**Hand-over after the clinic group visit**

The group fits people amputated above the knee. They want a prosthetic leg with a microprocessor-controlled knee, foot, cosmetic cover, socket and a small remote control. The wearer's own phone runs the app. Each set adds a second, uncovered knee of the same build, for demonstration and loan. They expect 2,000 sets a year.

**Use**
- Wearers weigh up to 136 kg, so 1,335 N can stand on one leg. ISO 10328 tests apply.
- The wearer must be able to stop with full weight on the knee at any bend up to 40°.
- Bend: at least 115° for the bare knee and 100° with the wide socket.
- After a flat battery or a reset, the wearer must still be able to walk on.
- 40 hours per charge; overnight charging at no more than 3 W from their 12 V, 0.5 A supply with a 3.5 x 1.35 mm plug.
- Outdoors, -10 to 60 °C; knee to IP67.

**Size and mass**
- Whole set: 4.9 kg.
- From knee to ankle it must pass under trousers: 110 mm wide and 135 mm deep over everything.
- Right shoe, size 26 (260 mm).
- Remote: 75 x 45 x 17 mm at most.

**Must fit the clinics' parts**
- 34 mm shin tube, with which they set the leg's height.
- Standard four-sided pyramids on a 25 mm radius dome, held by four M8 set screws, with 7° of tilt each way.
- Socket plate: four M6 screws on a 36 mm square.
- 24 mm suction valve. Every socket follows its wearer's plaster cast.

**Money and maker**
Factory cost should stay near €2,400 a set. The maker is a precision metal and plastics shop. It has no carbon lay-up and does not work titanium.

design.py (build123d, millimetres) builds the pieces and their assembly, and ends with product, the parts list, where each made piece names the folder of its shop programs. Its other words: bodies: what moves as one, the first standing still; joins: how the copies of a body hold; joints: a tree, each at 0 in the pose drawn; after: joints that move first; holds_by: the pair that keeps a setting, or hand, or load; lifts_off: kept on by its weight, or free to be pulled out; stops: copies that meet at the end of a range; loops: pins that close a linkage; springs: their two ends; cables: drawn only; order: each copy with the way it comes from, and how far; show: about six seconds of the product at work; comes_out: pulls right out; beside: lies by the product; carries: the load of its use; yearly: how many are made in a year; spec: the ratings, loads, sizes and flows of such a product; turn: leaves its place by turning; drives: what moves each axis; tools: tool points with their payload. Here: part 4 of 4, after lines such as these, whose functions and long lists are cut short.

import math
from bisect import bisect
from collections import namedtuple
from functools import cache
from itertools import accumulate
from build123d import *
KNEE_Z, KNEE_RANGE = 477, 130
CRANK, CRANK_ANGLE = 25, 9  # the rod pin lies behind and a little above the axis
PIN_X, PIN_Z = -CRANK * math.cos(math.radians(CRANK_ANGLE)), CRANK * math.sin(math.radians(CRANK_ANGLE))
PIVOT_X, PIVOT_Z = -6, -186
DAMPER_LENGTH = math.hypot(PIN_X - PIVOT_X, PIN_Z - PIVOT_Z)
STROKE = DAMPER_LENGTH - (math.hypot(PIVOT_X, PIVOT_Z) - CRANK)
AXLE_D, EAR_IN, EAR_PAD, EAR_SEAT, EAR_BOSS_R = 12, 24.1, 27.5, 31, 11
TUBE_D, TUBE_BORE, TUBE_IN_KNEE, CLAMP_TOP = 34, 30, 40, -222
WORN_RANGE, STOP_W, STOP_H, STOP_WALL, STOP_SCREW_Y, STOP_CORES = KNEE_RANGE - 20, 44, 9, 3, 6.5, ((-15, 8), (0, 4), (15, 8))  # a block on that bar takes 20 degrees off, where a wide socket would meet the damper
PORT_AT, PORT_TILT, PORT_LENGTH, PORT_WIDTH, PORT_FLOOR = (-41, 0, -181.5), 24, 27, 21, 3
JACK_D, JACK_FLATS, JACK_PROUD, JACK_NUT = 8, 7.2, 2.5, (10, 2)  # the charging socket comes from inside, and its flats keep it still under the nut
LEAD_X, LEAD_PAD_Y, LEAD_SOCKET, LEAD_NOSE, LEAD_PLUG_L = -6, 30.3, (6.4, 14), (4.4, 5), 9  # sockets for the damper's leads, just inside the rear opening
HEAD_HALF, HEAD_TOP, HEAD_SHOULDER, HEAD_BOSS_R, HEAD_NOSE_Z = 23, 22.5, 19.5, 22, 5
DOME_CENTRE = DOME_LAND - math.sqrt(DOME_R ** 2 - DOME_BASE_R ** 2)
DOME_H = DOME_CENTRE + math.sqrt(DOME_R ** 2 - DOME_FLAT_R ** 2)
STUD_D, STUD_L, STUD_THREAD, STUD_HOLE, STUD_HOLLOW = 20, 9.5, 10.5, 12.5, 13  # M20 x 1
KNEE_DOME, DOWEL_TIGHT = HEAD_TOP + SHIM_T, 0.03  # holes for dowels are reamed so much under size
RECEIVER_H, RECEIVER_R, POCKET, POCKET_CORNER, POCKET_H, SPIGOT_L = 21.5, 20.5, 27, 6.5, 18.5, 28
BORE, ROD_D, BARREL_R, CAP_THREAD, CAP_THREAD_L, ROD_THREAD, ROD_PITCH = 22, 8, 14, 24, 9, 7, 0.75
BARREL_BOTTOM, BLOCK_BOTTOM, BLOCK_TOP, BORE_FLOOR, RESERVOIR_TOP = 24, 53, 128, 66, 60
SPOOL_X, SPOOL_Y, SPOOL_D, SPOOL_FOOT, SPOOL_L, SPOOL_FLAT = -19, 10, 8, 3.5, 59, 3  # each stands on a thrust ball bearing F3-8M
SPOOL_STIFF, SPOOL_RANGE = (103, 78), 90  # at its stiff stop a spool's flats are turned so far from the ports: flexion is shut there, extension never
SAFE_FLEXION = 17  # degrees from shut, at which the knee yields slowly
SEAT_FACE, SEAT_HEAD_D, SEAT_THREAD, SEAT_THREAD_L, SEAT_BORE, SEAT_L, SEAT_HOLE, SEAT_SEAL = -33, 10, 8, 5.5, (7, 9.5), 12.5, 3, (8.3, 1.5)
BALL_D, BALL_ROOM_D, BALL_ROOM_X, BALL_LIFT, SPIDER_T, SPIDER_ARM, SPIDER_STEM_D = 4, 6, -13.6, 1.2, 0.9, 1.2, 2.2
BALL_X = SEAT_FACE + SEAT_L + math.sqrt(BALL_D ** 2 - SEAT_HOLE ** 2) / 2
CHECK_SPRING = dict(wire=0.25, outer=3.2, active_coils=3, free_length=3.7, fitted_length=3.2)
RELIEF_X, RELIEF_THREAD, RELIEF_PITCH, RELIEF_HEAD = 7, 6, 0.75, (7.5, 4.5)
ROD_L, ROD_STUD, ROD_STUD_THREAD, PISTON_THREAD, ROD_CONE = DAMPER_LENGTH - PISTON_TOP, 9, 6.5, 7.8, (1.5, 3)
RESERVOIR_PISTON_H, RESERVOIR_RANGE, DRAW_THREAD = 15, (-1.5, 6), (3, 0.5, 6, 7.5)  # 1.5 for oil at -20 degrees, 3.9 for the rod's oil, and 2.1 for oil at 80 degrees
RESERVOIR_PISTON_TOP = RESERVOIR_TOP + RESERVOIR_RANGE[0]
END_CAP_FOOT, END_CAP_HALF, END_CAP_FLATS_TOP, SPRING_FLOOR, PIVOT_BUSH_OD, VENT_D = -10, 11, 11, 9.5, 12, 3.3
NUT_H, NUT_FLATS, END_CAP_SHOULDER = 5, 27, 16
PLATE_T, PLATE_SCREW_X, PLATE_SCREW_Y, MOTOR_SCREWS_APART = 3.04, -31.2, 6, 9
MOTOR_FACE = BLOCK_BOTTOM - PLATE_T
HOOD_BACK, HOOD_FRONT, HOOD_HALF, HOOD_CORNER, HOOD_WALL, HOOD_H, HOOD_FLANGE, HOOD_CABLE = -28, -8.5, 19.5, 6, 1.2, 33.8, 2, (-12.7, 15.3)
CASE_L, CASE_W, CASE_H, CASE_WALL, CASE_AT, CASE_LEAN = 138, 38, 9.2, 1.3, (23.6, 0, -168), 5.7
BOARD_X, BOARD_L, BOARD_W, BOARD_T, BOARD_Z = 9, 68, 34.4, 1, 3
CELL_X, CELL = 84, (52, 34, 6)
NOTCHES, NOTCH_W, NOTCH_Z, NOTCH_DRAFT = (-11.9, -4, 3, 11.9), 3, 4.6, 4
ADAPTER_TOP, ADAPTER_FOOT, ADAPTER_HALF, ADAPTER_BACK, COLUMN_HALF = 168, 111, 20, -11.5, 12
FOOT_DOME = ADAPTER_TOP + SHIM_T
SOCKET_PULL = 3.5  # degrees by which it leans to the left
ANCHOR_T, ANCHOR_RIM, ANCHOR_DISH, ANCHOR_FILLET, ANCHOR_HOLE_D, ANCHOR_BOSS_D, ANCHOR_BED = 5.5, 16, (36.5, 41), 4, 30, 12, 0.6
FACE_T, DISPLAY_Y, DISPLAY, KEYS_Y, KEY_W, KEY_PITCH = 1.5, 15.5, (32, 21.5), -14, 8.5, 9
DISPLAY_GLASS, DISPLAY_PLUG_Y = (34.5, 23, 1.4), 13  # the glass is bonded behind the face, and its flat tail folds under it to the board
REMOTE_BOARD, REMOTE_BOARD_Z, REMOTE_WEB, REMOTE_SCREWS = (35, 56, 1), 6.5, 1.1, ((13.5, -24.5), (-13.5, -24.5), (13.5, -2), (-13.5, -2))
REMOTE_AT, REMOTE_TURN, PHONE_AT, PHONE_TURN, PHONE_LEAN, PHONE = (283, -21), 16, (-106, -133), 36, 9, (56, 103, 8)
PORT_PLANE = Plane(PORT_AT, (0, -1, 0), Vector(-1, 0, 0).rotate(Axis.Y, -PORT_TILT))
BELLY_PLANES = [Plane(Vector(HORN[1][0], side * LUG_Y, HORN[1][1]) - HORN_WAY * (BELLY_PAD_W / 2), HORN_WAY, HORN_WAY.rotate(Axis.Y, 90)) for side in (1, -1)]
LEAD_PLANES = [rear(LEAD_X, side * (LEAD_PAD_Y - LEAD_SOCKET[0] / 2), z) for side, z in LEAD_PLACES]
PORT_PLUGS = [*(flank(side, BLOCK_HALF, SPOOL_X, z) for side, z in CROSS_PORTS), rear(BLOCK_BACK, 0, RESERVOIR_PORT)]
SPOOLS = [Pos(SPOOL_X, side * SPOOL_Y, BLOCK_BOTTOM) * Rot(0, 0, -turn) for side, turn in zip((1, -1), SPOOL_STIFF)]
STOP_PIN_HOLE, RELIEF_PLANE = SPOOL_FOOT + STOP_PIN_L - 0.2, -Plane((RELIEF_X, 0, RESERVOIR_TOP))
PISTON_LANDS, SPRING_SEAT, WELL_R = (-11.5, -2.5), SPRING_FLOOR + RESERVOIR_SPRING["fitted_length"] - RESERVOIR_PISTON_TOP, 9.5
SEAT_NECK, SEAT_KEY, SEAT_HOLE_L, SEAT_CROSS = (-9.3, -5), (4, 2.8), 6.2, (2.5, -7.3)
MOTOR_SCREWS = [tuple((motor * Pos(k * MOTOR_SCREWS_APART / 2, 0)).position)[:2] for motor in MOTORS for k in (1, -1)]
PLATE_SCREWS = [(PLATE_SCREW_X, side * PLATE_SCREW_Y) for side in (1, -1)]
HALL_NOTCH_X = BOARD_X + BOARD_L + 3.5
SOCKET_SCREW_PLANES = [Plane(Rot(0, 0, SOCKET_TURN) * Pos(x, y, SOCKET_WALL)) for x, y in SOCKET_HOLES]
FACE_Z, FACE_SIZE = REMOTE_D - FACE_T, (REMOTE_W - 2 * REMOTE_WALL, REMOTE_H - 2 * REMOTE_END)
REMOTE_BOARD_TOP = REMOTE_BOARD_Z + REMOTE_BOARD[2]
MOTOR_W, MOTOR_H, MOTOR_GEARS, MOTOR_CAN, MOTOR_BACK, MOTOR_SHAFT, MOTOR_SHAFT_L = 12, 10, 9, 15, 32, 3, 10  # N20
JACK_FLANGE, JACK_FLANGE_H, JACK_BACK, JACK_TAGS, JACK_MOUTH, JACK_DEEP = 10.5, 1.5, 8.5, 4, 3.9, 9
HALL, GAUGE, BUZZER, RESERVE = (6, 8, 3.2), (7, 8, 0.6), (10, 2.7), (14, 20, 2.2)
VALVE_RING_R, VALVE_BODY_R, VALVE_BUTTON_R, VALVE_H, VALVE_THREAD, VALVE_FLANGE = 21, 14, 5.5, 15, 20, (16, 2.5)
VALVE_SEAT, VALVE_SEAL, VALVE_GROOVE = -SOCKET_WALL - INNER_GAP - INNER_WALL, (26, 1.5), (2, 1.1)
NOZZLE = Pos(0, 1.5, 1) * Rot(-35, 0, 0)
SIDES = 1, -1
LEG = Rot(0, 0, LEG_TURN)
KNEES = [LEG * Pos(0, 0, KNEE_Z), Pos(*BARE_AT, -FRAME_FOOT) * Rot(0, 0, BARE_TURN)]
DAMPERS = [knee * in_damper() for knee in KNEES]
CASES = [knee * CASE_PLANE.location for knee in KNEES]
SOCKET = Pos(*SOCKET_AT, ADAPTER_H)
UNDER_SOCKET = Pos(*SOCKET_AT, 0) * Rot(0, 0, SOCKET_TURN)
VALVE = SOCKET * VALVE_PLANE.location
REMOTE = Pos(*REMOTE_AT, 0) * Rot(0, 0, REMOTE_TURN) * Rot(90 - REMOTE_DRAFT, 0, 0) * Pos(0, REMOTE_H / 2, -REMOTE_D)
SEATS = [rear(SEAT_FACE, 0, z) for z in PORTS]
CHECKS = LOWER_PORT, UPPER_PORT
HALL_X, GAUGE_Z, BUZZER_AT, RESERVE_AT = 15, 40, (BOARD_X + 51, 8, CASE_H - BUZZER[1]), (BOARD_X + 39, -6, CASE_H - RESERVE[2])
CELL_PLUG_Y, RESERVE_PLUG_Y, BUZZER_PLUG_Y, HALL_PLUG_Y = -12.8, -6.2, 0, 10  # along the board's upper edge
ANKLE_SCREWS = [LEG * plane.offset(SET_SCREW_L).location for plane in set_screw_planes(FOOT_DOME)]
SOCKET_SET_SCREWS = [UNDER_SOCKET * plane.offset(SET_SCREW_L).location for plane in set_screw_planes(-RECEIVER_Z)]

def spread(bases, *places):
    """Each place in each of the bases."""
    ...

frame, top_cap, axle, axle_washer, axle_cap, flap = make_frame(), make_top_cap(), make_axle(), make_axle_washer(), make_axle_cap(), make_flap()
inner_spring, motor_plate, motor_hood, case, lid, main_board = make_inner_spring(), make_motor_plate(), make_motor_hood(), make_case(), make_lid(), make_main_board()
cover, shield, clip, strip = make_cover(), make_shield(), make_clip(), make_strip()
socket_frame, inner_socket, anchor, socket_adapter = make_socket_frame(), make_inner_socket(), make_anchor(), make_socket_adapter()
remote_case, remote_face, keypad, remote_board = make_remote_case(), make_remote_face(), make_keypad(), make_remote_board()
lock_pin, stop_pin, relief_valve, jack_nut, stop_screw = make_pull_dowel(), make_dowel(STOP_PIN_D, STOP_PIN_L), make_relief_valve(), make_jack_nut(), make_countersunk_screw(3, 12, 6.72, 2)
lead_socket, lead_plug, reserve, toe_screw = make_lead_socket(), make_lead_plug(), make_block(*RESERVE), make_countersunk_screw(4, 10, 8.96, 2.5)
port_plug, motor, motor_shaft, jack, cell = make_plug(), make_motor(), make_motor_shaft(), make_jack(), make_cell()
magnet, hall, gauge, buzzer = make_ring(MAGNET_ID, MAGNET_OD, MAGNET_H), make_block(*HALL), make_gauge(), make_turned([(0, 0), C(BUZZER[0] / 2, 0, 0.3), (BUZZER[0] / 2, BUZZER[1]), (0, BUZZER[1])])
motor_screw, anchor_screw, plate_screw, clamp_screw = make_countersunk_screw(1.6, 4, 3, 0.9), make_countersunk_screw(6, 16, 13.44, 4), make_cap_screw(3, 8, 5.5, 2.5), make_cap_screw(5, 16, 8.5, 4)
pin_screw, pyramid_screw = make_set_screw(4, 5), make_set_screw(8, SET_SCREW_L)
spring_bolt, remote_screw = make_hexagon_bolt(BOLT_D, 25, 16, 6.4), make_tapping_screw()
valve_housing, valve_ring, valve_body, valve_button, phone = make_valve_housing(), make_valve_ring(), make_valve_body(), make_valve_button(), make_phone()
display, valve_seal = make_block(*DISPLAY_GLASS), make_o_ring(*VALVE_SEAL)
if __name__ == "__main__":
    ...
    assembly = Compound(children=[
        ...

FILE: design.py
        *[place * motor_screw for place in spread(DAMPERS, *(Pos(x, y, BLOCK_BOTTOM - 0.15) for x, y in MOTOR_SCREWS))],  # Motor screw
        *[place * motor_hood for place in spread(DAMPERS, Pos(0, 0, MOTOR_FACE))],  # Motor hood
        *[place * plate_screw for place in spread(DAMPERS, *(-Plane((x, y, MOTOR_FACE)) for x, y in PLATE_SCREWS))],  # Plate screw
        *[place * gauge for place in spread(DAMPERS, Pos(0, 0, GAUGE_Z))],  # Strain gauge
        *[place * lead_socket for place in spread(KNEES, *LEAD_PLANES)],  # Lead socket
        *[place * lead_plug for place in spread(KNEES, *LEAD_PLANES)],  # Lead plug
        *[place * case for place in CASES],  # Electronics case
        *[place * main_board for place in spread(CASES, Pos(BOARD_X, 0, BOARD_Z))],  # Main board
        *[place * cell for place in spread(CASES, Pos(CELL_X, 0, CASE_WALL))],  # Battery
        *[place * lid for place in spread(CASES, Pos(0, 0, CASE_H))],  # Case lid
        *[place * buzzer for place in spread(CASES, Pos(BUZZER_AT))],  # Vibration motor
        *[place * reserve for place in spread(CASES, Pos(RESERVE_AT))],  # Reserve capacitor
        *[place * jack for place in spread(KNEES, PORT_PLANE)],  # Charging socket
        *[place * jack_nut for place in spread(KNEES, PORT_PLANE)],  # Socket nut
        *[place * flap for place in spread(KNEES, PORT_PLANE)],  # Charging flap
        KNEES[0] * cover,  # Cover-1
        KNEES[0] * shield,  # Shield-1
        KNEES[0] * clip,  # Closure clip-1
        KNEES[0] * strip,  # Closure strip-1
        UNDER_SOCKET * socket_adapter,  # Socket adapter-1
        *[place * pyramid_screw for place in SOCKET_SET_SCREWS],  # Socket screw
        SOCKET * socket_frame,  # Socket frame-1
        SOCKET * anchor,  # Anchor-1
        *[SOCKET * plane.offset(ANCHOR_T - 0.03).location * anchor_screw for plane in SOCKET_SCREW_PLANES],  # Anchor screw
        SOCKET * inner_socket,  # Inner socket-1
        VALVE * valve_housing,  # Valve housing-1
        VALVE * Pos(0, 0, VALVE_SEAT - VALVE_GROOVE[1] / 2) * valve_seal,  # Valve seal-1
        VALVE * valve_ring,  # Valve ring-1
        VALVE * valve_body,  # Valve body-1
        VALVE * NOZZLE * valve_button,  # Valve button-1
        REMOTE * remote_case,  # Remote case-1
        REMOTE * Pos(0, 0, REMOTE_BOARD_Z) * remote_board,  # Remote board-1
        REMOTE * Pos(0, DISPLAY_Y, FACE_Z - DISPLAY_GLASS[2]) * display,  # Display-1
        REMOTE * keypad,  # Keypad-1
        REMOTE * remote_face,  # Remote face-1
        *[REMOTE * (-Plane((x, y, REMOTE_BOARD_Z - REMOTE_WEB))).location * remote_screw for x, y in REMOTE_SCREWS],  # Remote screw
        Pos(*PHONE_AT, 0) * Rot(0, 0, PHONE_TURN) * phone,  # Phone-1
    ])


# ---------------------------------------------------------------- product
X, Y, Z = Vector(1, 0, 0), Vector(0, 1, 0), Vector(0, 0, 1)


def at(place, *point):
    return [round(v, 3) for v in (place * Pos(*point)).position]


def way(place, direction):
    return [round(v, 5) for v in (place * Pos(direction)).position - place.position]


def made(folder, material, finish, **more):
    return {"folder": folder, "material": material, "finish": finish, **more}


def bought(name, material, finish, grams, **more):
    return {"bought": name, "material": material, "finish": finish, "grams": grams, **more}


def thread(male, d, pitch, plane, start, end):
    """Along a plane's normal, from one depth under it to another."""
    return {"male": male, "d": d, "pitch": pitch, "from": at(plane.location, 0, 0, -start), "to": at(plane.location, 0, 0, -end)}


def put(copies, place=None, direction=None, travel=0):
    step = {"put": [copies] if isinstance(copies, str) else list(copies)}
    return step if place is None else {**step, "from": way(place, direction), "travel": travel}


def group(name, *steps):
    return {"group": name, "steps": list(steps)}


ALLOY, STAINLESS, HARD_STAINLESS = "aluminium 7075-T6", "stainless steel 303", "stainless steel 420"
COMPOSITE, DOWEL = ("mild steel strip with sintered bronze and PTFE lining", "tin-plated steel"), ("hardened steel, 60 HRC", "ground steel")
MOTOR, SUCTION_VALVE = "micro metal gear motor N20, 3 V, 100 rpm, encoder", "one-way suction valve for prosthetic sockets, 24 mm, push-button"
JACK, THRUST = "sealed charging jack for a 3.5 x 1.35 plug, mounted from behind, M8 x 0.75 with flats and nut, 12 V 1 A", "miniature thrust ball bearing F3-8M, 3 x 8 x 3.5, stainless, greased"
PIECES = {
    "Foot shell": made("foot_shell", "rubber", "#d99a70 plastic"),
    "Base spring": made("base_spring", "PA6-GF30", "black plastic"),
    "Heel wedge": made("heel_wedge", "foam", "black plastic"),
    "Forefoot spring": made("forefoot_spring", "spring steel", "black paint"),
    "Heel spring": made("heel_spring", "spring steel", "black paint"),
    "Pressure plate": made("pressure_plate", ALLOY, "black paint"),
    "Foot adapter": made("foot_adapter", ALLOY, "black paint", threads=[thread(False, STUD_D, 1, Plane.XY.offset(ADAPTER_TOP), 0, STUD_THREAD)]),
    "Pyramid": made("pyramid", HARD_STAINLESS, "stainless steel", threads=[thread(True, STUD_D, 1, Plane.XY, 2, STUD_L)]),
    "Pyramid shim": made("shim", "stainless steel 304", "ground steel"),
    "Receiver": made("receiver", HARD_STAINLESS, "stainless steel"),
    "Tube": made("tube", ALLOY, "aluminium"),
    "Frame": made("frame", "aluminium A356", "#6b6764 paint"),
    "Flexion stop": made("flexion_stop", "PA6", "black plastic"),
    "Top cap": made("top_cap", "ABS", "#8d8b89 plastic"),
    "Axle": made("axle", HARD_STAINLESS, "ground steel"),
    "Axle washer": made("axle_washer", ALLOY, "aluminium"),
    "Axle cap": made("axle_cap", "TPU", "#5d5250 plastic"),
    "Knee head": made("head", ALLOY, "aluminium", threads=[thread(False, STUD_D, 1, Plane.XY.offset(HEAD_TOP), 0, STUD_THREAD)]),
    "Lug band": made("lug_band", "TPU", "#7d7a66 plastic"),
    "Belly pad": made("belly_pad", "TPU", "#8d8b89 plastic"),
    "Extension pad": made("extension_pad", "TPU", "black plastic"),
    "Rod pin": made("rod_pin", HARD_STAINLESS, "ground steel"),
    "Pin cap": made("pin_cap", "TPU", "#5d5250 plastic"),
    "Pivot pin": made("pivot_pin", HARD_STAINLESS, "ground steel"),
    "Pivot sleeve": made("pivot_sleeve", STAINLESS, "stainless steel"),
    "Cylinder": made("cylinder", ALLOY, "aluminium", threads=[thread(False, CAP_THREAD, 1, Plane.XY.offset(BLOCK_TOP), 0, CAP_THREAD_L), thread(False, CAP_THREAD, 1, -Plane.XY.offset(BARREL_BOTTOM), 0, CAP_THREAD_L),
                                                               *(thread(False, SEAT_THREAD, 1, plane, SEAT_SEAL[1], SEAT_THREAD_L) for plane in SEATS),
                                                               thread(False, RELIEF_THREAD, RELIEF_PITCH, RELIEF_PLANE, 0, BORE_FLOOR - RESERVOIR_TOP)]),
    "End cap": made("end_cap", ALLOY, "aluminium", threads=[thread(True, CAP_THREAD, 1, -Plane.XY, END_CAP_SHOULDER + 2, BARREL_BOTTOM + 8)]),
    "Lock nut": made("lock_nut", ALLOY, "aluminium", threads=[thread(False, CAP_THREAD, 1, -Plane.XY, 0, NUT_H)]),
    "Gland": made("gland", ALLOY, "aluminium", threads=[thread(True, CAP_THREAD, 1, Plane.XY, 2, 8)]),
    "Guide bush": made("guide_bush", "phosphor bronze", "bronze"),
    "Piston": made("piston", ALLOY, "aluminium", threads=[thread(False, ROD_THREAD, ROD_PITCH, Plane.XY, 0, PISTON_THREAD)]),
    "Rod": made("rod", "alloy steel 42CrMo4", "chrome", threads=[thread(True, ROD_THREAD, ROD_PITCH, Plane.XY, -0.3, ROD_STUD_THREAD)]),
    "Reservoir piston": made("reservoir_piston", "acetal (POM)", "white plastic"),
    "Reservoir spring": made("reservoir_spring", "spring steel", "steel"),
    "Inner spring": made("inner_spring", "spring steel", "steel"),
    "Throttle spool": made("spool", STAINLESS, "stainless steel"),
    "Check seat": made("check_seat", STAINLESS, "stainless steel", threads=[thread(True, SEAT_THREAD, 1, Plane.XY, 1.5, -SEAT_NECK[1])]),
    "Check spring": made("check_spring", "spring steel", "steel"),
    "Ball stop": made("ball_stop", "PA6", "white plastic"),
    "Motor plate": made("motor_plate", "stainless steel 304", "stainless steel"),
    "Motor hood": made("motor_hood", "ABS", "black plastic"),
    "Electronics case": made("case", "PC-ABS V0", "black plastic"),
    "Case lid": made("lid", "PC-ABS V0", "black plastic"),
    "Main board": made("main_board", "FR4", "green"),
    "Charging flap": made("flap", "TPE", "#3a3a3c plastic"),
    "Cover": made("cover", "TPU", "#cbbba8 plastic"),
    "Shield": made("shield", "ABS", "#ad9c87 plastic"),
    "Closure clip": made("clip", "ABS", "#3a3a3c plastic"),
    "Closure strip": made("strip", "ABS", "#3a3a3c plastic"),
    "Socket frame": made("socket_frame", "PC", "#161616 plastic"),
    "Inner socket": made("inner_socket", "LDPE", "#bfd0e0 plastic"),
    "Anchor": made("anchor", "aluminium A356", "aluminium"),
    "Socket adapter": made("socket_adapter", HARD_STAINLESS, "stainless steel"),
    "Remote case": made("remote_case", "ABS", "white plastic"),
    "Remote face": made("remote_face", "ABS", "#4a4644 plastic"),
    "Keypad": made("keypad", "silicone", "#55504d plastic"),
    "Remote board": made("remote_board", "FR4", "green"),
    "Sock": bought("knitted protective foot sock, polyethylene fibre, size 26", "fabric", "white fabric", 12),
    "Axle bush": bought("wrapped composite bush 12 x 14 x 15", *COMPOSITE, 4.59),
    "Thrust washer": bought("thrust washer 12 x 22 x 1, plastic", "filled pa6 with solid lubricant", "dark grey plastic", 0.38),
    "Lug bush": bought("wrapped composite bush 8 x 10 x 12", *COMPOSITE, 2.54),
    "Pivot bush": bought("flanged wrapped composite bush 10 x 12 x 9, flange 18", *COMPOSITE, 3.39),
    "Lock pin": bought("hardened pull-out dowel pin 4 m6 x 16, tapped M2.5, steel, DIN 7979", *DOWEL, 1.35),
    "Stop pin": bought("hardened dowel pin 2 m6 x 6, steel, ISO 8734", *DOWEL, 0.15),
    "Relief valve": bought("screw-in hydraulic relief valve M6 x 0.75, opens at 350 bar", "stainless steel", "stainless steel", 2, threads=[thread(True, RELIEF_THREAD, RELIEF_PITCH, Plane.XY, 0, BORE_FLOOR - RESERVOIR_TOP - 0.2)]),
    "Rod seal": bought("hydraulic rod seal 8 x 14 x 4, polyurethane u-cup, 400 bar", "polyurethane 93 shore a", "blue", 0.4),
    "Wiper": bought("rod wiper 8 x 12 x 3, NBR", "rubber NBR", "black rubber", 0.2),
    "Bore ring": {"bought": "ORING 18.5x2", "material": "rubber NBR"},  # 90 Shore A, as are the seat rings
    "Spool ring": {"bought": "ORING 5.3x1.5", "material": "rubber NBR"},
    "Seat ring": {"bought": "ORING 4.2x1", "material": "rubber NBR"},
    "Seat seal": {"bought": "ORING 6.5x1", "material": "rubber NBR"},
    "Gallery ring": {"bought": "ORING 6x1.5", "material": "rubber NBR"},
    "Piston ring": {"bought": "ORING 14x2.5", "material": "rubber NBR"},  # it presses the slipper seal onto the bore
    "Piston seal": bought("slipper seal for a 22 piston, groove 14.5 x 3.2, polyurethane of 58 Shore D, 400 bar", "TPU", "blue", 0.35),
    "Guide ring": bought("split piston guide ring 22 x 18.9 x 2.5, carbon-filled PTFE", "ptfe", "dark grey plastic", 0.5, flexible=True),
    "Thrust bearing": bought(THRUST, "stainless steel", "stainless steel", 0.6),
    "Thrust ring": bought(THRUST, "stainless steel", "stainless steel", 0.3),
    "Check ball": {"bought": "BALL 4"},
    "Port plug": bought("expanding sealing plug 4 mm, for a 3 mm drilling, 350 bar", "stainless steel", "stainless steel", 0.3),
    "Valve motor": bought(MOTOR, "steel", "zinc steel", 10.5, threads=[thread(False, 1.6, 0.35, Plane((side * MOTOR_SCREWS_APART / 2, 0, 0)), 0, 1.5) for side in SIDES]),
    "Motor shaft": bought(MOTOR, "steel", "steel", 1.5),
    "Magnet": bought("ring magnet 21 x 16.5 x 2, magnetised across, neodymium", "neodymium", "nickel", 2),
    "Angle sensor": bought("two-axis Hall angle sensor, potted, 3.3 V 5 mA", "epoxy", "black plastic", 0.4),
    "Strain gauge": bought("foil strain gauge, full bridge 1000 ohm, 3.3 V, with a 10k thermistor, covered", "polyimide", "#b9772f plastic", 0.1),
    "Battery": bought("lithium pouch cell 603450, 3.7 V, 1.2 Ah, 6 x 34 x 52, with protection board and thermistor", "cell in aluminium foil", "aluminium", 22),
    "Reserve capacitor": bought("flat supercapacitor 220 mF, 5.5 V, 0.3 ohm, 20 x 14 x 2.2", "cell in aluminium foil", "aluminium", 1),
    "Lead socket": bought("sealed miniature cable socket, 6 poles, keyed, IP68, 1 A", "pa6, glass-filled", "black plastic", 0.7),
    "Lead plug": bought("sealed miniature cable plug, 6 poles, keyed and latching, IP68, 1 A", "pa6, glass-filled", "black plastic", 0.4),
    "Vibration motor": bought("coin vibration motor 10 x 2.7, 3 V 70 mA", "steel", "nickel", 1),
    "Charging socket": bought(JACK, "pa6, glass-filled", "black plastic", 1, threads=[thread(True, JACK_D, 0.75, Plane.XY, -JACK_PROUD, PORT_FLOOR)]),
    "Socket nut": bought(JACK, "brass", "nickel", 0.6, threads=[thread(False, JACK_D, 0.75, Plane.XY, -JACK_NUT[1], 0)]),
    "Display": bought("OLED glass panel 1.3 inch, 128 x 64, 34.5 x 23 x 1.4, 30-way 0.5 mm flat tail, 3 V 10 mA", "glass", "#16261c plastic", 2.2),
    "Valve housing": bought("flanged housing for a socket valve, 24 mm, tapped M20 x 1", "acetal (POM)", "white plastic", 3, threads=[thread(False, VALVE_THREAD, 1, Plane.XY, -1.5, 8.3)]),
    "Valve seal": {"bought": "ORING 26x1.5", "material": "silicone"},
    "Valve ring": bought(SUCTION_VALVE, "aluminium", "#77726c paint", 8),
    "Valve body": bought(SUCTION_VALVE, "acetal (POM)", "white plastic", 8, threads=[thread(True, VALVE_THREAD, 1, Plane.XY, -2.5, 6)]),
    "Valve button": bought(SUCTION_VALVE, "acetal (POM)", "#1f7a5e plastic", 1),
    "Phone": bought("smartphone in a case with a stand", "glass", "#202228 plastic", 125, prop=True),
    "Motor screw": bought("countersunk screw M1.6 x 4, ISO 7046", "steel", "zinc steel", 0.07, threads=[thread(True, 1.6, 0.35, Plane.XY, 0.7, 4)]),
    "Spring bolt": {"bought": "ISO4017 M10x25", "finish": "stainless steel"},
    "Ankle screw": {"bought": "ISO4026 M8x14", "finish": "blackened steel"},
    "Socket screw": {"bought": "ISO4026 M8x14"},
    "Pin screw": {"bought": "ISO4026 M4x5"},
    "Clamp screw": {"bought": "ISO4762 M5x16"},
    "Plate screw": {"bought": "ISO4762 M3x8"},
    "Axle screw": {"bought": "ISO10642 M5x12"},
    "Pivot screw": {"bought": "ISO10642 M5x12", "finish": "stainless steel"},
    "Band screw": {"bought": "ISO10642 M3x6", "finish": "stainless steel"},
    "Pad screw": {"bought": "ISO10642 M3x8", "finish": "stainless steel"},
    "Stop screw": {"bought": "ISO10642 M3x12", "finish": "stainless steel"},
    "Toe screw": {"bought": "ISO10642 M4x10", "finish": "stainless steel"},
    "Anchor screw": {"bought": "ISO10642 M6x16"},
    "Remote screw": {"bought": "TAPPING 2.2x6.5"},
}
PAIRS = ("Clamp screw", "Axle washer", "Axle screw", "Axle cap", "Thrust washer", "Axle bush", "Lug band", "Band screw", "Belly pad", "Pad screw", "Lug bush", "Pin cap", "Pivot sleeve",
         "Pivot screw", "Pivot bush", "Throttle spool", "Spool ring", "Thrust bearing", "Thrust ring", "Bore ring", "Stop pin", "Check ball", "Check spring", "Ball stop", "Valve motor", "Motor shaft", "Plate screw")
PER_KNEE = {**dict.fromkeys(PAIRS, 2), "Check seat": 3, "Seat ring": 3, "Seat seal": 3, "Lead socket": 3, "Lead plug": 3, "Motor screw": 4, "Port plug": 5}
STROKES = "flexion", "extension"
ALIGNED = dict.fromkeys(("ankle.tilt", "ankle.lean", "ankle.turn", "toe-out"), 0)

class Knee:
    """What one of the two knees adds to the product."""

    def __init__(self, number, prefix, shin, bend, stop):
        self.number, self.prefix, self.shin, self.bend, self.stop = number, prefix, shin, bend, stop
        self.place, self.damper, self.case = KNEES[number], DAMPERS[number], CASES[number]

    def __call__(self, piece, index=0):
        return f"{piece}-{self.number * PER_KNEE.get(piece, 1) + index + 1}"

    def every(self, *pieces):
        return [self(piece, i) for piece in pieces for i in range(PER_KNEE.get(piece, 1))]

    def named(self, name):
        return self.prefix + name

    def shin_copies(self):
        return self.every("Frame", "Top cap", "Clamp screw", "Axle", "Axle washer", "Axle screw", "Axle cap", "Thrust washer", "Angle sensor", "Pivot pin", "Pivot sleeve",
                          "Pivot screw", "Electronics case", "Main board", "Battery", "Case lid", "Vibration motor", "Reserve capacitor", "Lead socket", "Lead plug", "Charging socket", "Socket nut", "Charging flap")

    def bodies(k):
        bodies = {
            "thigh": k.every("Knee head", "Pyramid", "Pyramid shim", "Lock pin", "Axle bush", "Magnet", "Lug band", "Band screw", "Belly pad", "Pad screw", "Extension pad", "Lug bush", "Pin cap"),
            "damper": [k("Bore ring"), *k.every("Cylinder", "Relief valve", "End cap", "Lock nut", "Pivot bush", "Gland", "Guide bush", "Rod seal", "Wiper", "Reservoir spring", "Inner spring", "Check seat", "Seat ring", "Seat seal",
                                                "Check spring", "Ball stop", "Stop pin", "Port plug", "Gallery ring", "Thrust bearing", "Motor plate", "Valve motor", "Motor screw", "Motor hood", "Plate screw", "Strain gauge")],
            "rod": k.every("Piston", "Piston ring", "Piston seal", "Guide ring", "Rod", "Rod pin", "Pin screw"),
            "reservoir": [k("Reservoir piston"), k("Bore ring", 1)]}
        for i, stroke in enumerate(STROKES):
            bodies[f"{stroke} spool"] = [k(piece, i) for piece in ("Throttle spool", "Spool ring", "Thrust ring", "Motor shaft")]
            bodies[f"{stroke} ball"] = [k("Check ball", i)]
        return {k.named(name): copies for name, copies in bodies.items()}

    def joins(k):
        pressed = {"Knee head": ("Axle bush", "Lug bush", "Lock pin", "Pin cap"), "End cap": ("Pivot bush",), "Gland": ("Wiper",), "Charging socket": ("Charging flap",),
                   "Cylinder": ("Port plug",)}  # the plugs slip in, and a ball that is driven into each expands it
        glued = {"Knee head": ("Magnet", "Extension pad"), "Frame": ("Top cap", "Angle sensor", "Electronics case", "Lead socket"), "Cylinder": ("Strain gauge", "Ball stop", "Stop pin", "Motor plate"), "Case lid": ("Vibration motor", "Reserve capacitor"),
                 "Gland": ("Guide bush",), "Motor plate": ("Motor hood",), "Electronics case": ("Case lid", "Battery")}  # plate, hood and lid are sealed all round with silicone, the plate against the barrel too
        return [*([copy, k(host), how] for how, hosts in (("press", pressed), ("glue", glued)) for host, pieces in hosts.items() for copy in k.every(*pieces)),
                *([k(piece, i), k(host, i), how] for piece, host, how in (("Axle cap", "Axle washer", "press"), ("Lead plug", "Lead socket", "press"), ("Throttle spool", "Motor shaft", "glue")) for i in range(PER_KNEE[piece]))]

    def joint(k, name, kind, on, moves, place, point, axis, **more):
        return {"name": k.named(name), "type": kind, "on": k.shin if on == "shin" else k.named(on), "moves": k.named(moves), "at": at(place, *point), "axis": way(place, axis), **more}

    def joints(k):
        return [k.joint("knee", "hinge", "shin", "thigh", k.place, (0, 0, 0), -Y, range=[0, k.bend], holds_by="load", after=ALIGNED),
                k.joint("damper swing", "hinge", "shin", "damper", k.damper, (0, 0, 0), Y, after=ALIGNED),
                k.joint("stroke", "slide", "damper", "rod", k.damper, (0, 0, BLOCK_TOP), -Z, range=[0, round(STROKE + 0.1, 1)], after=ALIGNED),
                k.joint("reservoir travel", "slide", "damper", "reservoir", k.damper, (0, 0, RESERVOIR_TOP - 10), -Z, range=list(RESERVOIR_RANGE), holds_by="load"),
                *(k.joint(f"{stroke} throttle", "hinge", "damper", f"{stroke} spool", k.damper * place, (0, 0, 0), Z, range=[0, SPOOL_RANGE]) for stroke, place in zip(STROKES, SPOOLS)),
                *(k.joint(f"{stroke} check", "slide", "damper", f"{stroke} ball", k.damper, (BALL_X, 0, z), X, range=[0, BALL_LIFT], holds_by="load") for stroke, z in zip(STROKES, CHECKS))]

    def stops(k):
        # The pad cushions the end of the swing. Under the wearer's weight it gives 0.4, and the head's nose lands on the shelf; the piston is still 1 short of the gland, so the rod carries none of that
        return [{"joint": k.named("knee"), "at": 0, "between": [k("Extension pad"), k("Frame")]}, {"joint": k.named("knee"), "at": k.bend, "between": [k("Lug band"), k.stop]},
                *({"joint": k.named("reservoir travel"), "at": end, "between": [k("Reservoir piston"), k(piece)]} for end, piece in zip(RESERVOIR_RANGE, ("Cylinder", "End cap"))),
                *({"joint": k.named(f"{stroke} check"), "at": end, "between": [k("Check ball", i), copy]} for i, stroke in enumerate(STROKES) for end, copy in ((0, k("Check seat", 2 * i)), (BALL_LIFT, k("Ball stop", i)))),
                *({"joint": k.named(f"{stroke} throttle"), "at": end, "between": [k("Throttle spool", i), k("Stop pin", i)]} for i, stroke in enumerate(STROKES) for end in (0, SPOOL_RANGE))]

    def loop(k):
        return {"between": [k.named("rod"), k.named("thigh")], "at": at(k.place, PIN_X, 0, PIN_Z), "axis": way(k.place, Y)}

    def springs(k):
        def spring(copy, start, body, end):
            return {"copy": copy, "from": [k.named("damper"), at(k.damper, *start)], "to": [k.named(body), at(k.damper, *end)]}
        return [*(spring(copy, (0, 0, SPRING_FLOOR), "reservoir", (0, 0, RESERVOIR_PISTON_TOP + SPRING_SEAT)) for copy in k.every("Reservoir spring", "Inner spring")),
                *(spring(k("Check spring", i), (BALL_ROOM_X - SPIDER_T, 0, z), f"{STROKES[i]} ball", (BALL_ROOM_X - SPIDER_T - CHECK_SPRING["fitted_length"], 0, z)) for i, z in enumerate(CHECKS))]

    def drives(k):
        return [{"joint": k.named(f"{stroke} throttle"), "by": [k("Valve motor", i), k("Motor shaft", i)], "rated": 0.03, "peak": 0.12, "speed": 600, "brake": False} for i, stroke in enumerate(STROKES)]

    def cables(k):
        damper = lambda point, heading: [k.named("damper"), at(k.damper, *point), way(k.damper, Vector(heading).normalized())]
        shin = lambda point, heading, place=k.place: [k.shin, at(place, *point), way(place, Vector(heading).normalized())]
        case = lambda point, heading: shin(point, heading, k.case)
        level, top = NOTCH_Z + 1.2, BOARD_X + BOARD_L
        into_case = lambda y, x=-6: [case((x, y, level), X), case((BOARD_X + 1, y, level), X)]
        (hole_x, hole_y), encoder = HOOD_CABLE, MOTOR_FACE - MOTOR_GEARS - MOTOR_CAN - 3
        # Each of the damper's leads hangs in a loop by the pivot, and rises along the frame's wall to its plug.
        to_plug = lambda plane, x: [shin((x, plane.origin.Y, plane.origin.Z - 40), Z), shin((x, plane.origin.Y, plane.origin.Z - 8), Z), shin((0, 0, LEAD_PLUG_L), -Z, k.place * plane.location)]
        from_socket = lambda plane, x: [shin((0, 0, -LEAD_SOCKET[1]), -Z, k.place * plane.location), shin((x, plane.origin.Y, plane.origin.Z - 8), -Z)]
        leads = []
        for side, plane in zip(SIDES, LEAD_PLANES):
            leads += [(1.8, [damper((SPOOL_X + 5.2, side * hole_y, encoder), (0.3, 0, -1)), damper((hole_x, side * hole_y, MOTOR_FACE - HOOD_H + 1), -Z), damper((hole_x, side * hole_y, 13), -Z),
                             shin((-23.5, side * 19, -182), (-1, side * 0.7, 0)), shin((-29, side * 22.5, -171), Z), *to_plug(plane, -25)]),
                      (1.8, [*from_socket(plane, 17), case((20, side * 23.5, 12), -X), case((-1, side * 21.5, 11.5), -X), case((-7, side * 16.7, 8.7), (0, -side, -0.6)), *into_case(side * NOTCHES[-1], -1)])]
        leads += [(1.8, [damper((0, BARREL_R + GAUGE[2], GAUGE_Z), -Z), damper((0, BARREL_R + 1.6, 30), -Z), shin((-11, 21, -164), (-0.4, 1, 0)), shin((-15, 26.8, -154), Z), *to_plug(LEAD_PLANES[2], -22)]),
                  (1.8, [*from_socket(LEAD_PLANES[2], 14.5), case((20, 24.5, 14.5), -X), case((-3, 22.5, 14.5), -X), case((-11, 13, 9), (0, -1, -0.4)), *into_case(NOTCHES[2], -3)]),
                  (1.8, [shin((0, -1.5, 1 - JACK_BACK - JACK_TAGS), -Y, k.place * PORT_PLANE.location), shin((PIVOT_X - 19.5, NOTCHES[1], PIVOT_Z - 5), (0.2, 0, -1)), shin((PIVOT_X, NOTCHES[1], PIVOT_Z - 19), X),
                         *into_case(NOTCHES[1], -10)]),
                  (1.8, [shin((HALL_X, EAR_PAD - 1.6, -HALL[1] / 2), -Z), shin((17, 26.5, -40), -Z), case((HALL_NOTCH_X + 7, 24.5, level), -X), case((HALL_NOTCH_X, CASE_W / 2, level), -Y),
                         case((top - 1, HALL_PLUG_Y, level), (-1, -0.6, 0))]),
                  *((0.9, [case((CELL_X, CELL_PLUG_Y + y, level), -X), case((top - 1, CELL_PLUG_Y + y, level), -X)]) for y in (-1, 0, 1)),  # plus, minus and thermistor
                  *((0.8, [case((x + size / 2, middle + y, CASE_H - 1.3), X), case((top + 1, plug + y, CASE_H - 1.3), X), case((top + 3, plug + y, CASE_H - 2.9), -Z), case((top - 1, plug + y, level - 0.6), -X)])
                    for (x, middle, _), size, plug in ((BUZZER_AT, BUZZER[0], BUZZER_PLUG_Y), (RESERVE_AT, RESERVE[0], RESERVE_PLUG_Y)) for y in (-0.5, 0.5))]
        return [{"d": d, "finish": "black rubber", "through": through} for d, through in leads]

    def order(k, fittings=()):
        """The steps that build the knee; its frame is the first, and the fittings go in ahead of the damper."""
        knee, damper, case, port = k.place, k.damper, k.case, k.place * PORT_PLANE.location
        mark = lambda name: "@" + k.named(name)
        pair = lambda piece, place, travel: [put(k(piece, i), place, Y * side, travel) for i, side in enumerate(SIDES)]
        seats = [[group(k.named(f"seat {i + 1}"), put(k("Check seat", i)), put(k("Seat seal", i), damper, X, 14), put(k("Seat ring", i), damper, X, 5)), put(mark(f"seat {i + 1}"), damper, -X, 20)] for i in range(3)]
        valves = []
        for i, stroke in enumerate(STROKES):
            valves += [group(k.named(f"{stroke} valve"), put(k("Throttle spool", i)), put(k("Spool ring", i), damper, Z, 55)), put(mark(f"{stroke} valve"), damper, -Z, 125)]
        return [
            put(k("Frame"), knee, Z, 10), put(k.every("Clamp screw"), knee, Y, 40),
            # The case is shut on the bench, with the angle sensor, three lead sockets and the charging socket hanging from it by their leads. None of them is turned as it is fitted.
            group(k.named("electronics"), put(k("Electronics case")), put([k("Main board"), k("Battery")], case, Z, 15),
                  group(k.named("lid"), put(k("Case lid")), put(k.every("Vibration motor", "Reserve capacitor"), case, -Z, 10)), put(mark("lid"), case, Z, 12)),
            {"put": [mark("electronics")], "path": [[23 * v for v in way(knee, -X)], [200 * v for v in way(knee, Z)]]},
            {"put": [k("Angle sensor")], "path": [[5 * v for v in way(knee, -Y)], [40 * v for v in way(knee, Z)]]},
            *(put(copy, knee, -X, 50) for copy in k.every("Lead socket")),
            {"put": [k("Charging socket")], "path": [[10 * v for v in way(port, -Z)], [220 * v for v in way(knee, Z)]]}, put(k("Socket nut"), port, Z, 15), *fittings,
            group(k.named("hydraulic unit"), put(k("Cylinder")),
                  *(put(k("Port plug", i), damper * plane.location, Z, 8) for i, plane in enumerate(PORT_PLUGS)), put(k("Relief valve"), damper, -Z, 50), put(k.every("Stop pin"), damper, -Z, 40),
                  put(k.every("Ball stop"), damper, -X, 30), put(k.every("Check spring"), damper, -X, 30), put(k.every("Check ball"), damper, -X, 25), *seats[0], *seats[2],
                  group(k.named("divider"), put(k("Reservoir piston")), put(k("Bore ring", 1), damper, Z, 10)), put(mark("divider"), damper, -Z, 50), put(k.every("Reservoir spring", "Inner spring"), damper, -Z, 35),
                  group(k.named("eye"), put(k("End cap")), put(k("Lock nut"), damper, Z, 20)), put(mark("eye"), damper, -Z, 35),
                  *valves, put(k("Gallery ring"), damper, -Z, 70), *(put([k("Thrust ring", i), k("Thrust bearing", i)], damper, -Z, 70) for i in range(2)),
                  group(k.named("motors"), put(k("Motor plate")), *(put([k("Valve motor", i), k("Motor shaft", i)], damper, -Z, 15) for i in range(2)), put(k.every("Motor screw"), damper, Z, 15),
                        put(k("Motor hood"), damper, -Z, 40)),
                  put(mark("motors"), damper, -Z, 75), put(k.every("Plate screw"), damper, -Z, 70),
                  group(k.named("piston and rod"), put(k("Rod")),
                        group(k.named("gland"), put(k("Gland")), put(k("Rod seal"), damper, -Z, 22), put(k("Guide bush"), damper, -Z, 15), put(k("Wiper"), damper, Z, 6), put(k("Bore ring"), damper, -Z, 8)),
                        put(mark("gland"), damper, -Z, 55), put(k("Piston"), damper, -Z, 15), *(put(k(ring), damper, -Z, 12) for ring in ("Guide ring", "Piston ring", "Piston seal"))),
                  put(mark("piston and rod"), damper, Z, 40),
                  # With the reservoir's piston drawn back to its place and both throttles open, the unit is pumped empty through the middle port and takes 21 ml of ISO VG 15 hydraulic oil.
                  *seats[1], *pair("Pivot bush", damper, 22), put(k("Strain gauge"), damper, Y, 5)),
            put(mark("hydraulic unit"), damper, Z, 235), put(k("Pivot pin"), knee, Y, 65), *pair("Pivot sleeve", knee, 25), *pair("Pivot screw", knee, 18), put(k.every("Lead plug"), knee, -X, 40),
            group(k.named("head"), put(k("Knee head")), *pair("Axle bush", knee, 18), *pair("Lug bush", knee, 18), put(k("Magnet"), knee, Y, 5),
                  put(k("Pyramid shim"), knee, Z, 5), put(k("Pyramid"), knee, Z, 14), put(k("Lock pin"), knee, -Y, 20), put(k("Extension pad"), knee, -Z, 30), put(k.every("Lug band"), knee, -X, 15), put(k.every("Band screw"), knee, -X, 10),
                  put(k.every("Belly pad"), knee * BELLY_PLANES[0].location, Z, 20), put(k.every("Pad screw"), knee * BELLY_PLANES[0].location, Z, 20)),
            put(mark("head"), knee, Z, 55), put(k.every("Thrust washer"), knee, Z, 55), put(k("Axle"), knee, Y, 70), *pair("Axle washer", knee, 8), *pair("Axle screw", knee, 15), *pair("Axle cap", knee, 8),
            put(k("Rod pin"), knee, Y, 60), put(k("Pin screw"), damper, -X, 25), *pair("Pin cap", knee, 15), put(k("Top cap"), knee, Z, 30), put(k("Charging flap"), port, Z, 10)]


BOTH = WORN, BARE = Knee(0, "", "shin", WORN_RANGE, "Flexion stop-1"), Knee(1, "bare ", "foot", KNEE_RANGE, "Frame-2")
ANKLE_RANGE, BACKED_OUT, SCREWED_OUT = 7, 1260, 12 * 360
ANKLE_NAMES = [f"ankle screw {i + 1}" for i in range(4)]
DISPLAY_EDGE = DISPLAY_Y - DISPLAY_GLASS[1] / 2
DISPLAY_TAIL = (DISPLAY_EDGE, FACE_Z - 0.7, -Y), (DISPLAY_EDGE - 1.7, FACE_Z - 2.4, -Z), (DISPLAY_EDGE, REMOTE_BOARD_TOP + 1, Y), (DISPLAY_PLUG_Y - 2, REMOTE_BOARD_TOP + 1, Y)
TO_SOCKET = Vector(0, 0, 1).rotate(Axis.Y, -SOCKET_PULL)


def gait(bend, flexion, extension, seconds):
    moves = {}
    for k in BOTH:
        turn = math.radians(180 - CRANK_ANGLE + min(bend, k.bend))
        stroke = DAMPER_LENGTH - math.hypot(CRANK * math.cos(turn) - PIVOT_X, CRANK * math.sin(turn) - PIVOT_Z)
        joints = {"knee": min(bend, k.bend), "flexion throttle": flexion, "extension throttle": extension, "reservoir travel": round(stroke * (ROD_D / BORE) ** 2, 2)}
        moves.update({k.named(joint): to for joint, to in joints.items()})
    return {"move": {**moves, **ALIGNED}, "seconds": seconds}


product = {
    "name": "Microprocessor knee prosthesis with foot, cover, socket and remote control",
    "yearly": 2000,
    "pieces": PIECES,
    "bodies": {"foot": ["Foot shell-1", "Foot adapter-1", *BARE.shin_copies()], "pylon": ["Receiver-1", "Tube-1"], **{name: [f"Ankle screw-{i + 1}"] for i, name in enumerate(ANKLE_NAMES)},
               "shin": [*WORN.shin_copies(), "Flexion stop-1", "Stop screw-1", "Stop screw-2", "Cover-1", "Shield-1", "Closure clip-1", "Closure strip-1"], **WORN.bodies(), **BARE.bodies()},
    # Every thread in metal is locked with adhesive.
    "joins": [*WORN.joins(), *BARE.joins(), ["Tube-1", "Receiver-1", "glue"], ["Heel wedge-1", "Base spring-1", "glue"], ["Heel wedge-1", "Heel spring-1", "glue"], ["Forefoot spring-1", "Base spring-1", "glue"],
              *([copy, "Cover-1", "press"] for copy in ("Shield-1", "Closure clip-1", "Closure strip-1")), ["Anchor-1", "Socket frame-1", "glue"], ["Valve ring-1", "Socket frame-1", "glue"],
              ["Display-1", "Remote face-1", "glue"], ["Lock pin-3", "Foot adapter-1", "press"]],
    "joints": [*({"name": f"{name} turn", "type": "screw", "on": "pylon", "moves": name, "at": at(place, 0, 0, 0), "axis": way(place, Z), "pitch": 1.25, "range": [0, SCREWED_OUT], "comes_out": True}
                 for name, place in zip(ANKLE_NAMES, ANKLE_SCREWS)),
               # The receiver lifts off only while its four screws are backed out; tightened, they hold it under the pyramid's faces
               {"name": "ankle", "type": "ball", "on": "foot", "moves": "pylon", "at": [0, 0, FOOT_DOME + DOME_CENTRE], "axis": [0, 0, 1], "range": {"tilt": [-ANKLE_RANGE, ANKLE_RANGE], "lean": [-ANKLE_RANGE, ANKLE_RANGE], "turn": [-3, 3]},
                "after": {f"{name} turn": BACKED_OUT for name in ANKLE_NAMES}, "holds_by": ["Ankle screw-1", "Pyramid-3"], "lifts_off": True},
               # The frame stands on the tube's end, so the leg's height is set by the length that the tube is cut to
               {"name": "toe-out", "type": "hinge", "on": "pylon", "moves": "shin", "at": [0, 0, KNEE_Z + CLAMP_TOP - 15], "axis": [0, 0, 1], "holds_by": ["Frame-1", "Tube-1"]},
               *WORN.joints(), *BARE.joints()],
    "stops": [*WORN.stops(), *BARE.stops()],
    "loops": [knee.loop() for knee in BOTH],
    "springs": [*WORN.springs(), *BARE.springs()],
    "drives": [*WORN.drives(), *BARE.drives()],
    # Rails in each knee:
    #   12 V 0.5 A   from the charger, through the charging socket and its lead, to the fuse, the 5 V converter and the cell's charger (0.29 A)
    #   3.7 V 1.2 A  from the cell, through its lead with the thermistor, to the motor bridges, the vibration motor and the 3.3 V regulator
    #   3.3 V 0.1 A  for the processor with its radio, the inertial unit, the bridge amplifier, the encoders and the sensors
    # Each valve motor (0.1 A running, 0.6 A at stall) has a DRV8837 bridge and a six-core lead that also carries its encoder. The strain gauge has a five-core lead
    # to the amplifier and, for the oil's temperature, to an analogue input; these three leads part at sealed plugs. The angle sensor has a lead to two analogue inputs,
    # the vibration motor a pair to its transistor, the reserve capacitor a pair to its diode. There is no brake and no stop button. After every reset, the watchdog's too,
    # the processor counts the extension throttle from its open stop and leaves it open; it counts the flexion throttle from its shut stop and opens it to SAFE_FLEXION.
    # That is the safe state: the knee yields slowly under weight and swings forward freely, so the wearer can walk on. It takes that state too, and beeps,
    # when the oil passes 80 degrees or the cell fails; the reserve capacitor feeds that move (80 mC of its 200), and the balanced spools stay put without power.
    # The leads are bedded in silicone where they enter the case and the motor hood
    "cables": [*WORN.cables(), *BARE.cables(), {"d": 0.3, "finish": "#b9772f plastic", "through": [["foot", at(REMOTE, 0, y, z), way(REMOTE, heading)] for y, z, heading in DISPLAY_TAIL]}],
    "order": [
        put("Foot shell-1"),
        group("foot springs", put("Foot adapter-1"), put("Pyramid shim-3", LEG, Z, 5), put("Pyramid-3", LEG, Z, 14), put("Lock pin-3", LEG, -X, 45), put("Forefoot spring-1", LEG, -X, 45), put("Heel spring-1", LEG, -X, 30),
              put("Pressure plate-1", LEG, -X, 10), put(["Spring bolt-1", "Spring bolt-2"], LEG, -X, 30),
              put("Heel wedge-1", LEG, -Z, 20), put("Base spring-1", LEG, -Z, 20), put(["Toe screw-1", "Toe screw-2"], LEG, -Z, 15), put("Sock-1", LEG, -Z, 110)),
        put("@foot springs", LEG, Z, 100),
        group("tube adapter", put("Receiver-1"), put("Tube-1", LEG, Z, SPIGOT_L + 5)), put("@tube adapter", LEG, Z, 25), *(put(f"Ankle screw-{i + 1}", place, Z, 20) for i, place in enumerate(ANKLE_SCREWS)),
        group("knee joint", *WORN.order([put("Flexion stop-1", KNEES[0], -X, 70), put(["Stop screw-1", "Stop screw-2"], KNEES[0], -X, 70)])), put("@knee joint", LEG, Z, TUBE_IN_KNEE + 5),
        put("Cover-1", LEG, X, 130), put("Shield-1", LEG, X, 80), put(["Closure clip-1", "Closure strip-1"], LEG, -X, 20),
        *BARE.order(),
        put("Socket adapter-1", SOCKET, Z, 10), *(put(f"Socket screw-{i + 1}", place, Z, 20) for i, place in enumerate(SOCKET_SET_SCREWS)), put("Socket frame-1", SOCKET, Z, 20), put("Anchor-1", SOCKET, Z, 400),
        put([f"Anchor screw-{i + 1}" for i in range(4)], SOCKET, Z, 400), put("Inner socket-1", SOCKET, TO_SOCKET, 400),
        group("valve seat", put("Valve housing-1"), put("Valve seal-1", VALVE, Z, 12)), {"put": ["@valve seat"], "path": [[25 * v for v in way(VALVE, -Z)], [400 * v for v in way(SOCKET, TO_SOCKET)]]}, put(["Valve ring-1", "Valve body-1", "Valve button-1"], VALVE, Z, 20),
        put("Remote case-1", LEG, Z, 10), group("remote front", put("Remote face-1"), put(["Display-1", "Keypad-1"], REMOTE, -Z, 12), put("Remote board-1", REMOTE, -Z, 12)),
        put("@remote front", REMOTE, Z, 15), put([f"Remote screw-{i + 1}" for i in range(4)], REMOTE, -Z, 15),
        put("Phone-1", LEG, Z, 10)],
    "show": [gait(0, 20, 90, 0.4), gait(15, 20, 90, 0.5), gait(0, 90, 90, 0.5), gait(60, 90, 90, 0.6), gait(0, 20, 20, 0.6), gait(20, 0, 20, 0.6), gait(20, 0, 0, 0.4), gait(97, 30, 0, 1.5), gait(KNEE_RANGE, 90, 0, 0.7),
             gait(0, SAFE_FLEXION, SPOOL_RANGE, 1.4)],
    "tools": [{"on": "Pyramid-1", "at": [0, 0, KNEE_Z + KNEE_DOME + DOME_H], "payload_kg": 136}],
    "carries": [{"on": ["Pyramid-1"], "newtons": 1335}],
    "beside": ["Phone-1"],
    "spec": {"grams": 4900,
             "volts": 12, "watts": 3, "ip": 67, "run_hours": 40, "use": "outdoor", "celsius": [-10, 60],
             "loads": [{"in": "Cylinder-1", "bar": 350}]},  # where the relief valve opens: 13.3 kN on the rod, which brakes the knee with 224 N m at a bend of 60 degrees, 172 at 70, 143 at 75, 112 at 80, and not at all at 97, the crank's dead centre
}
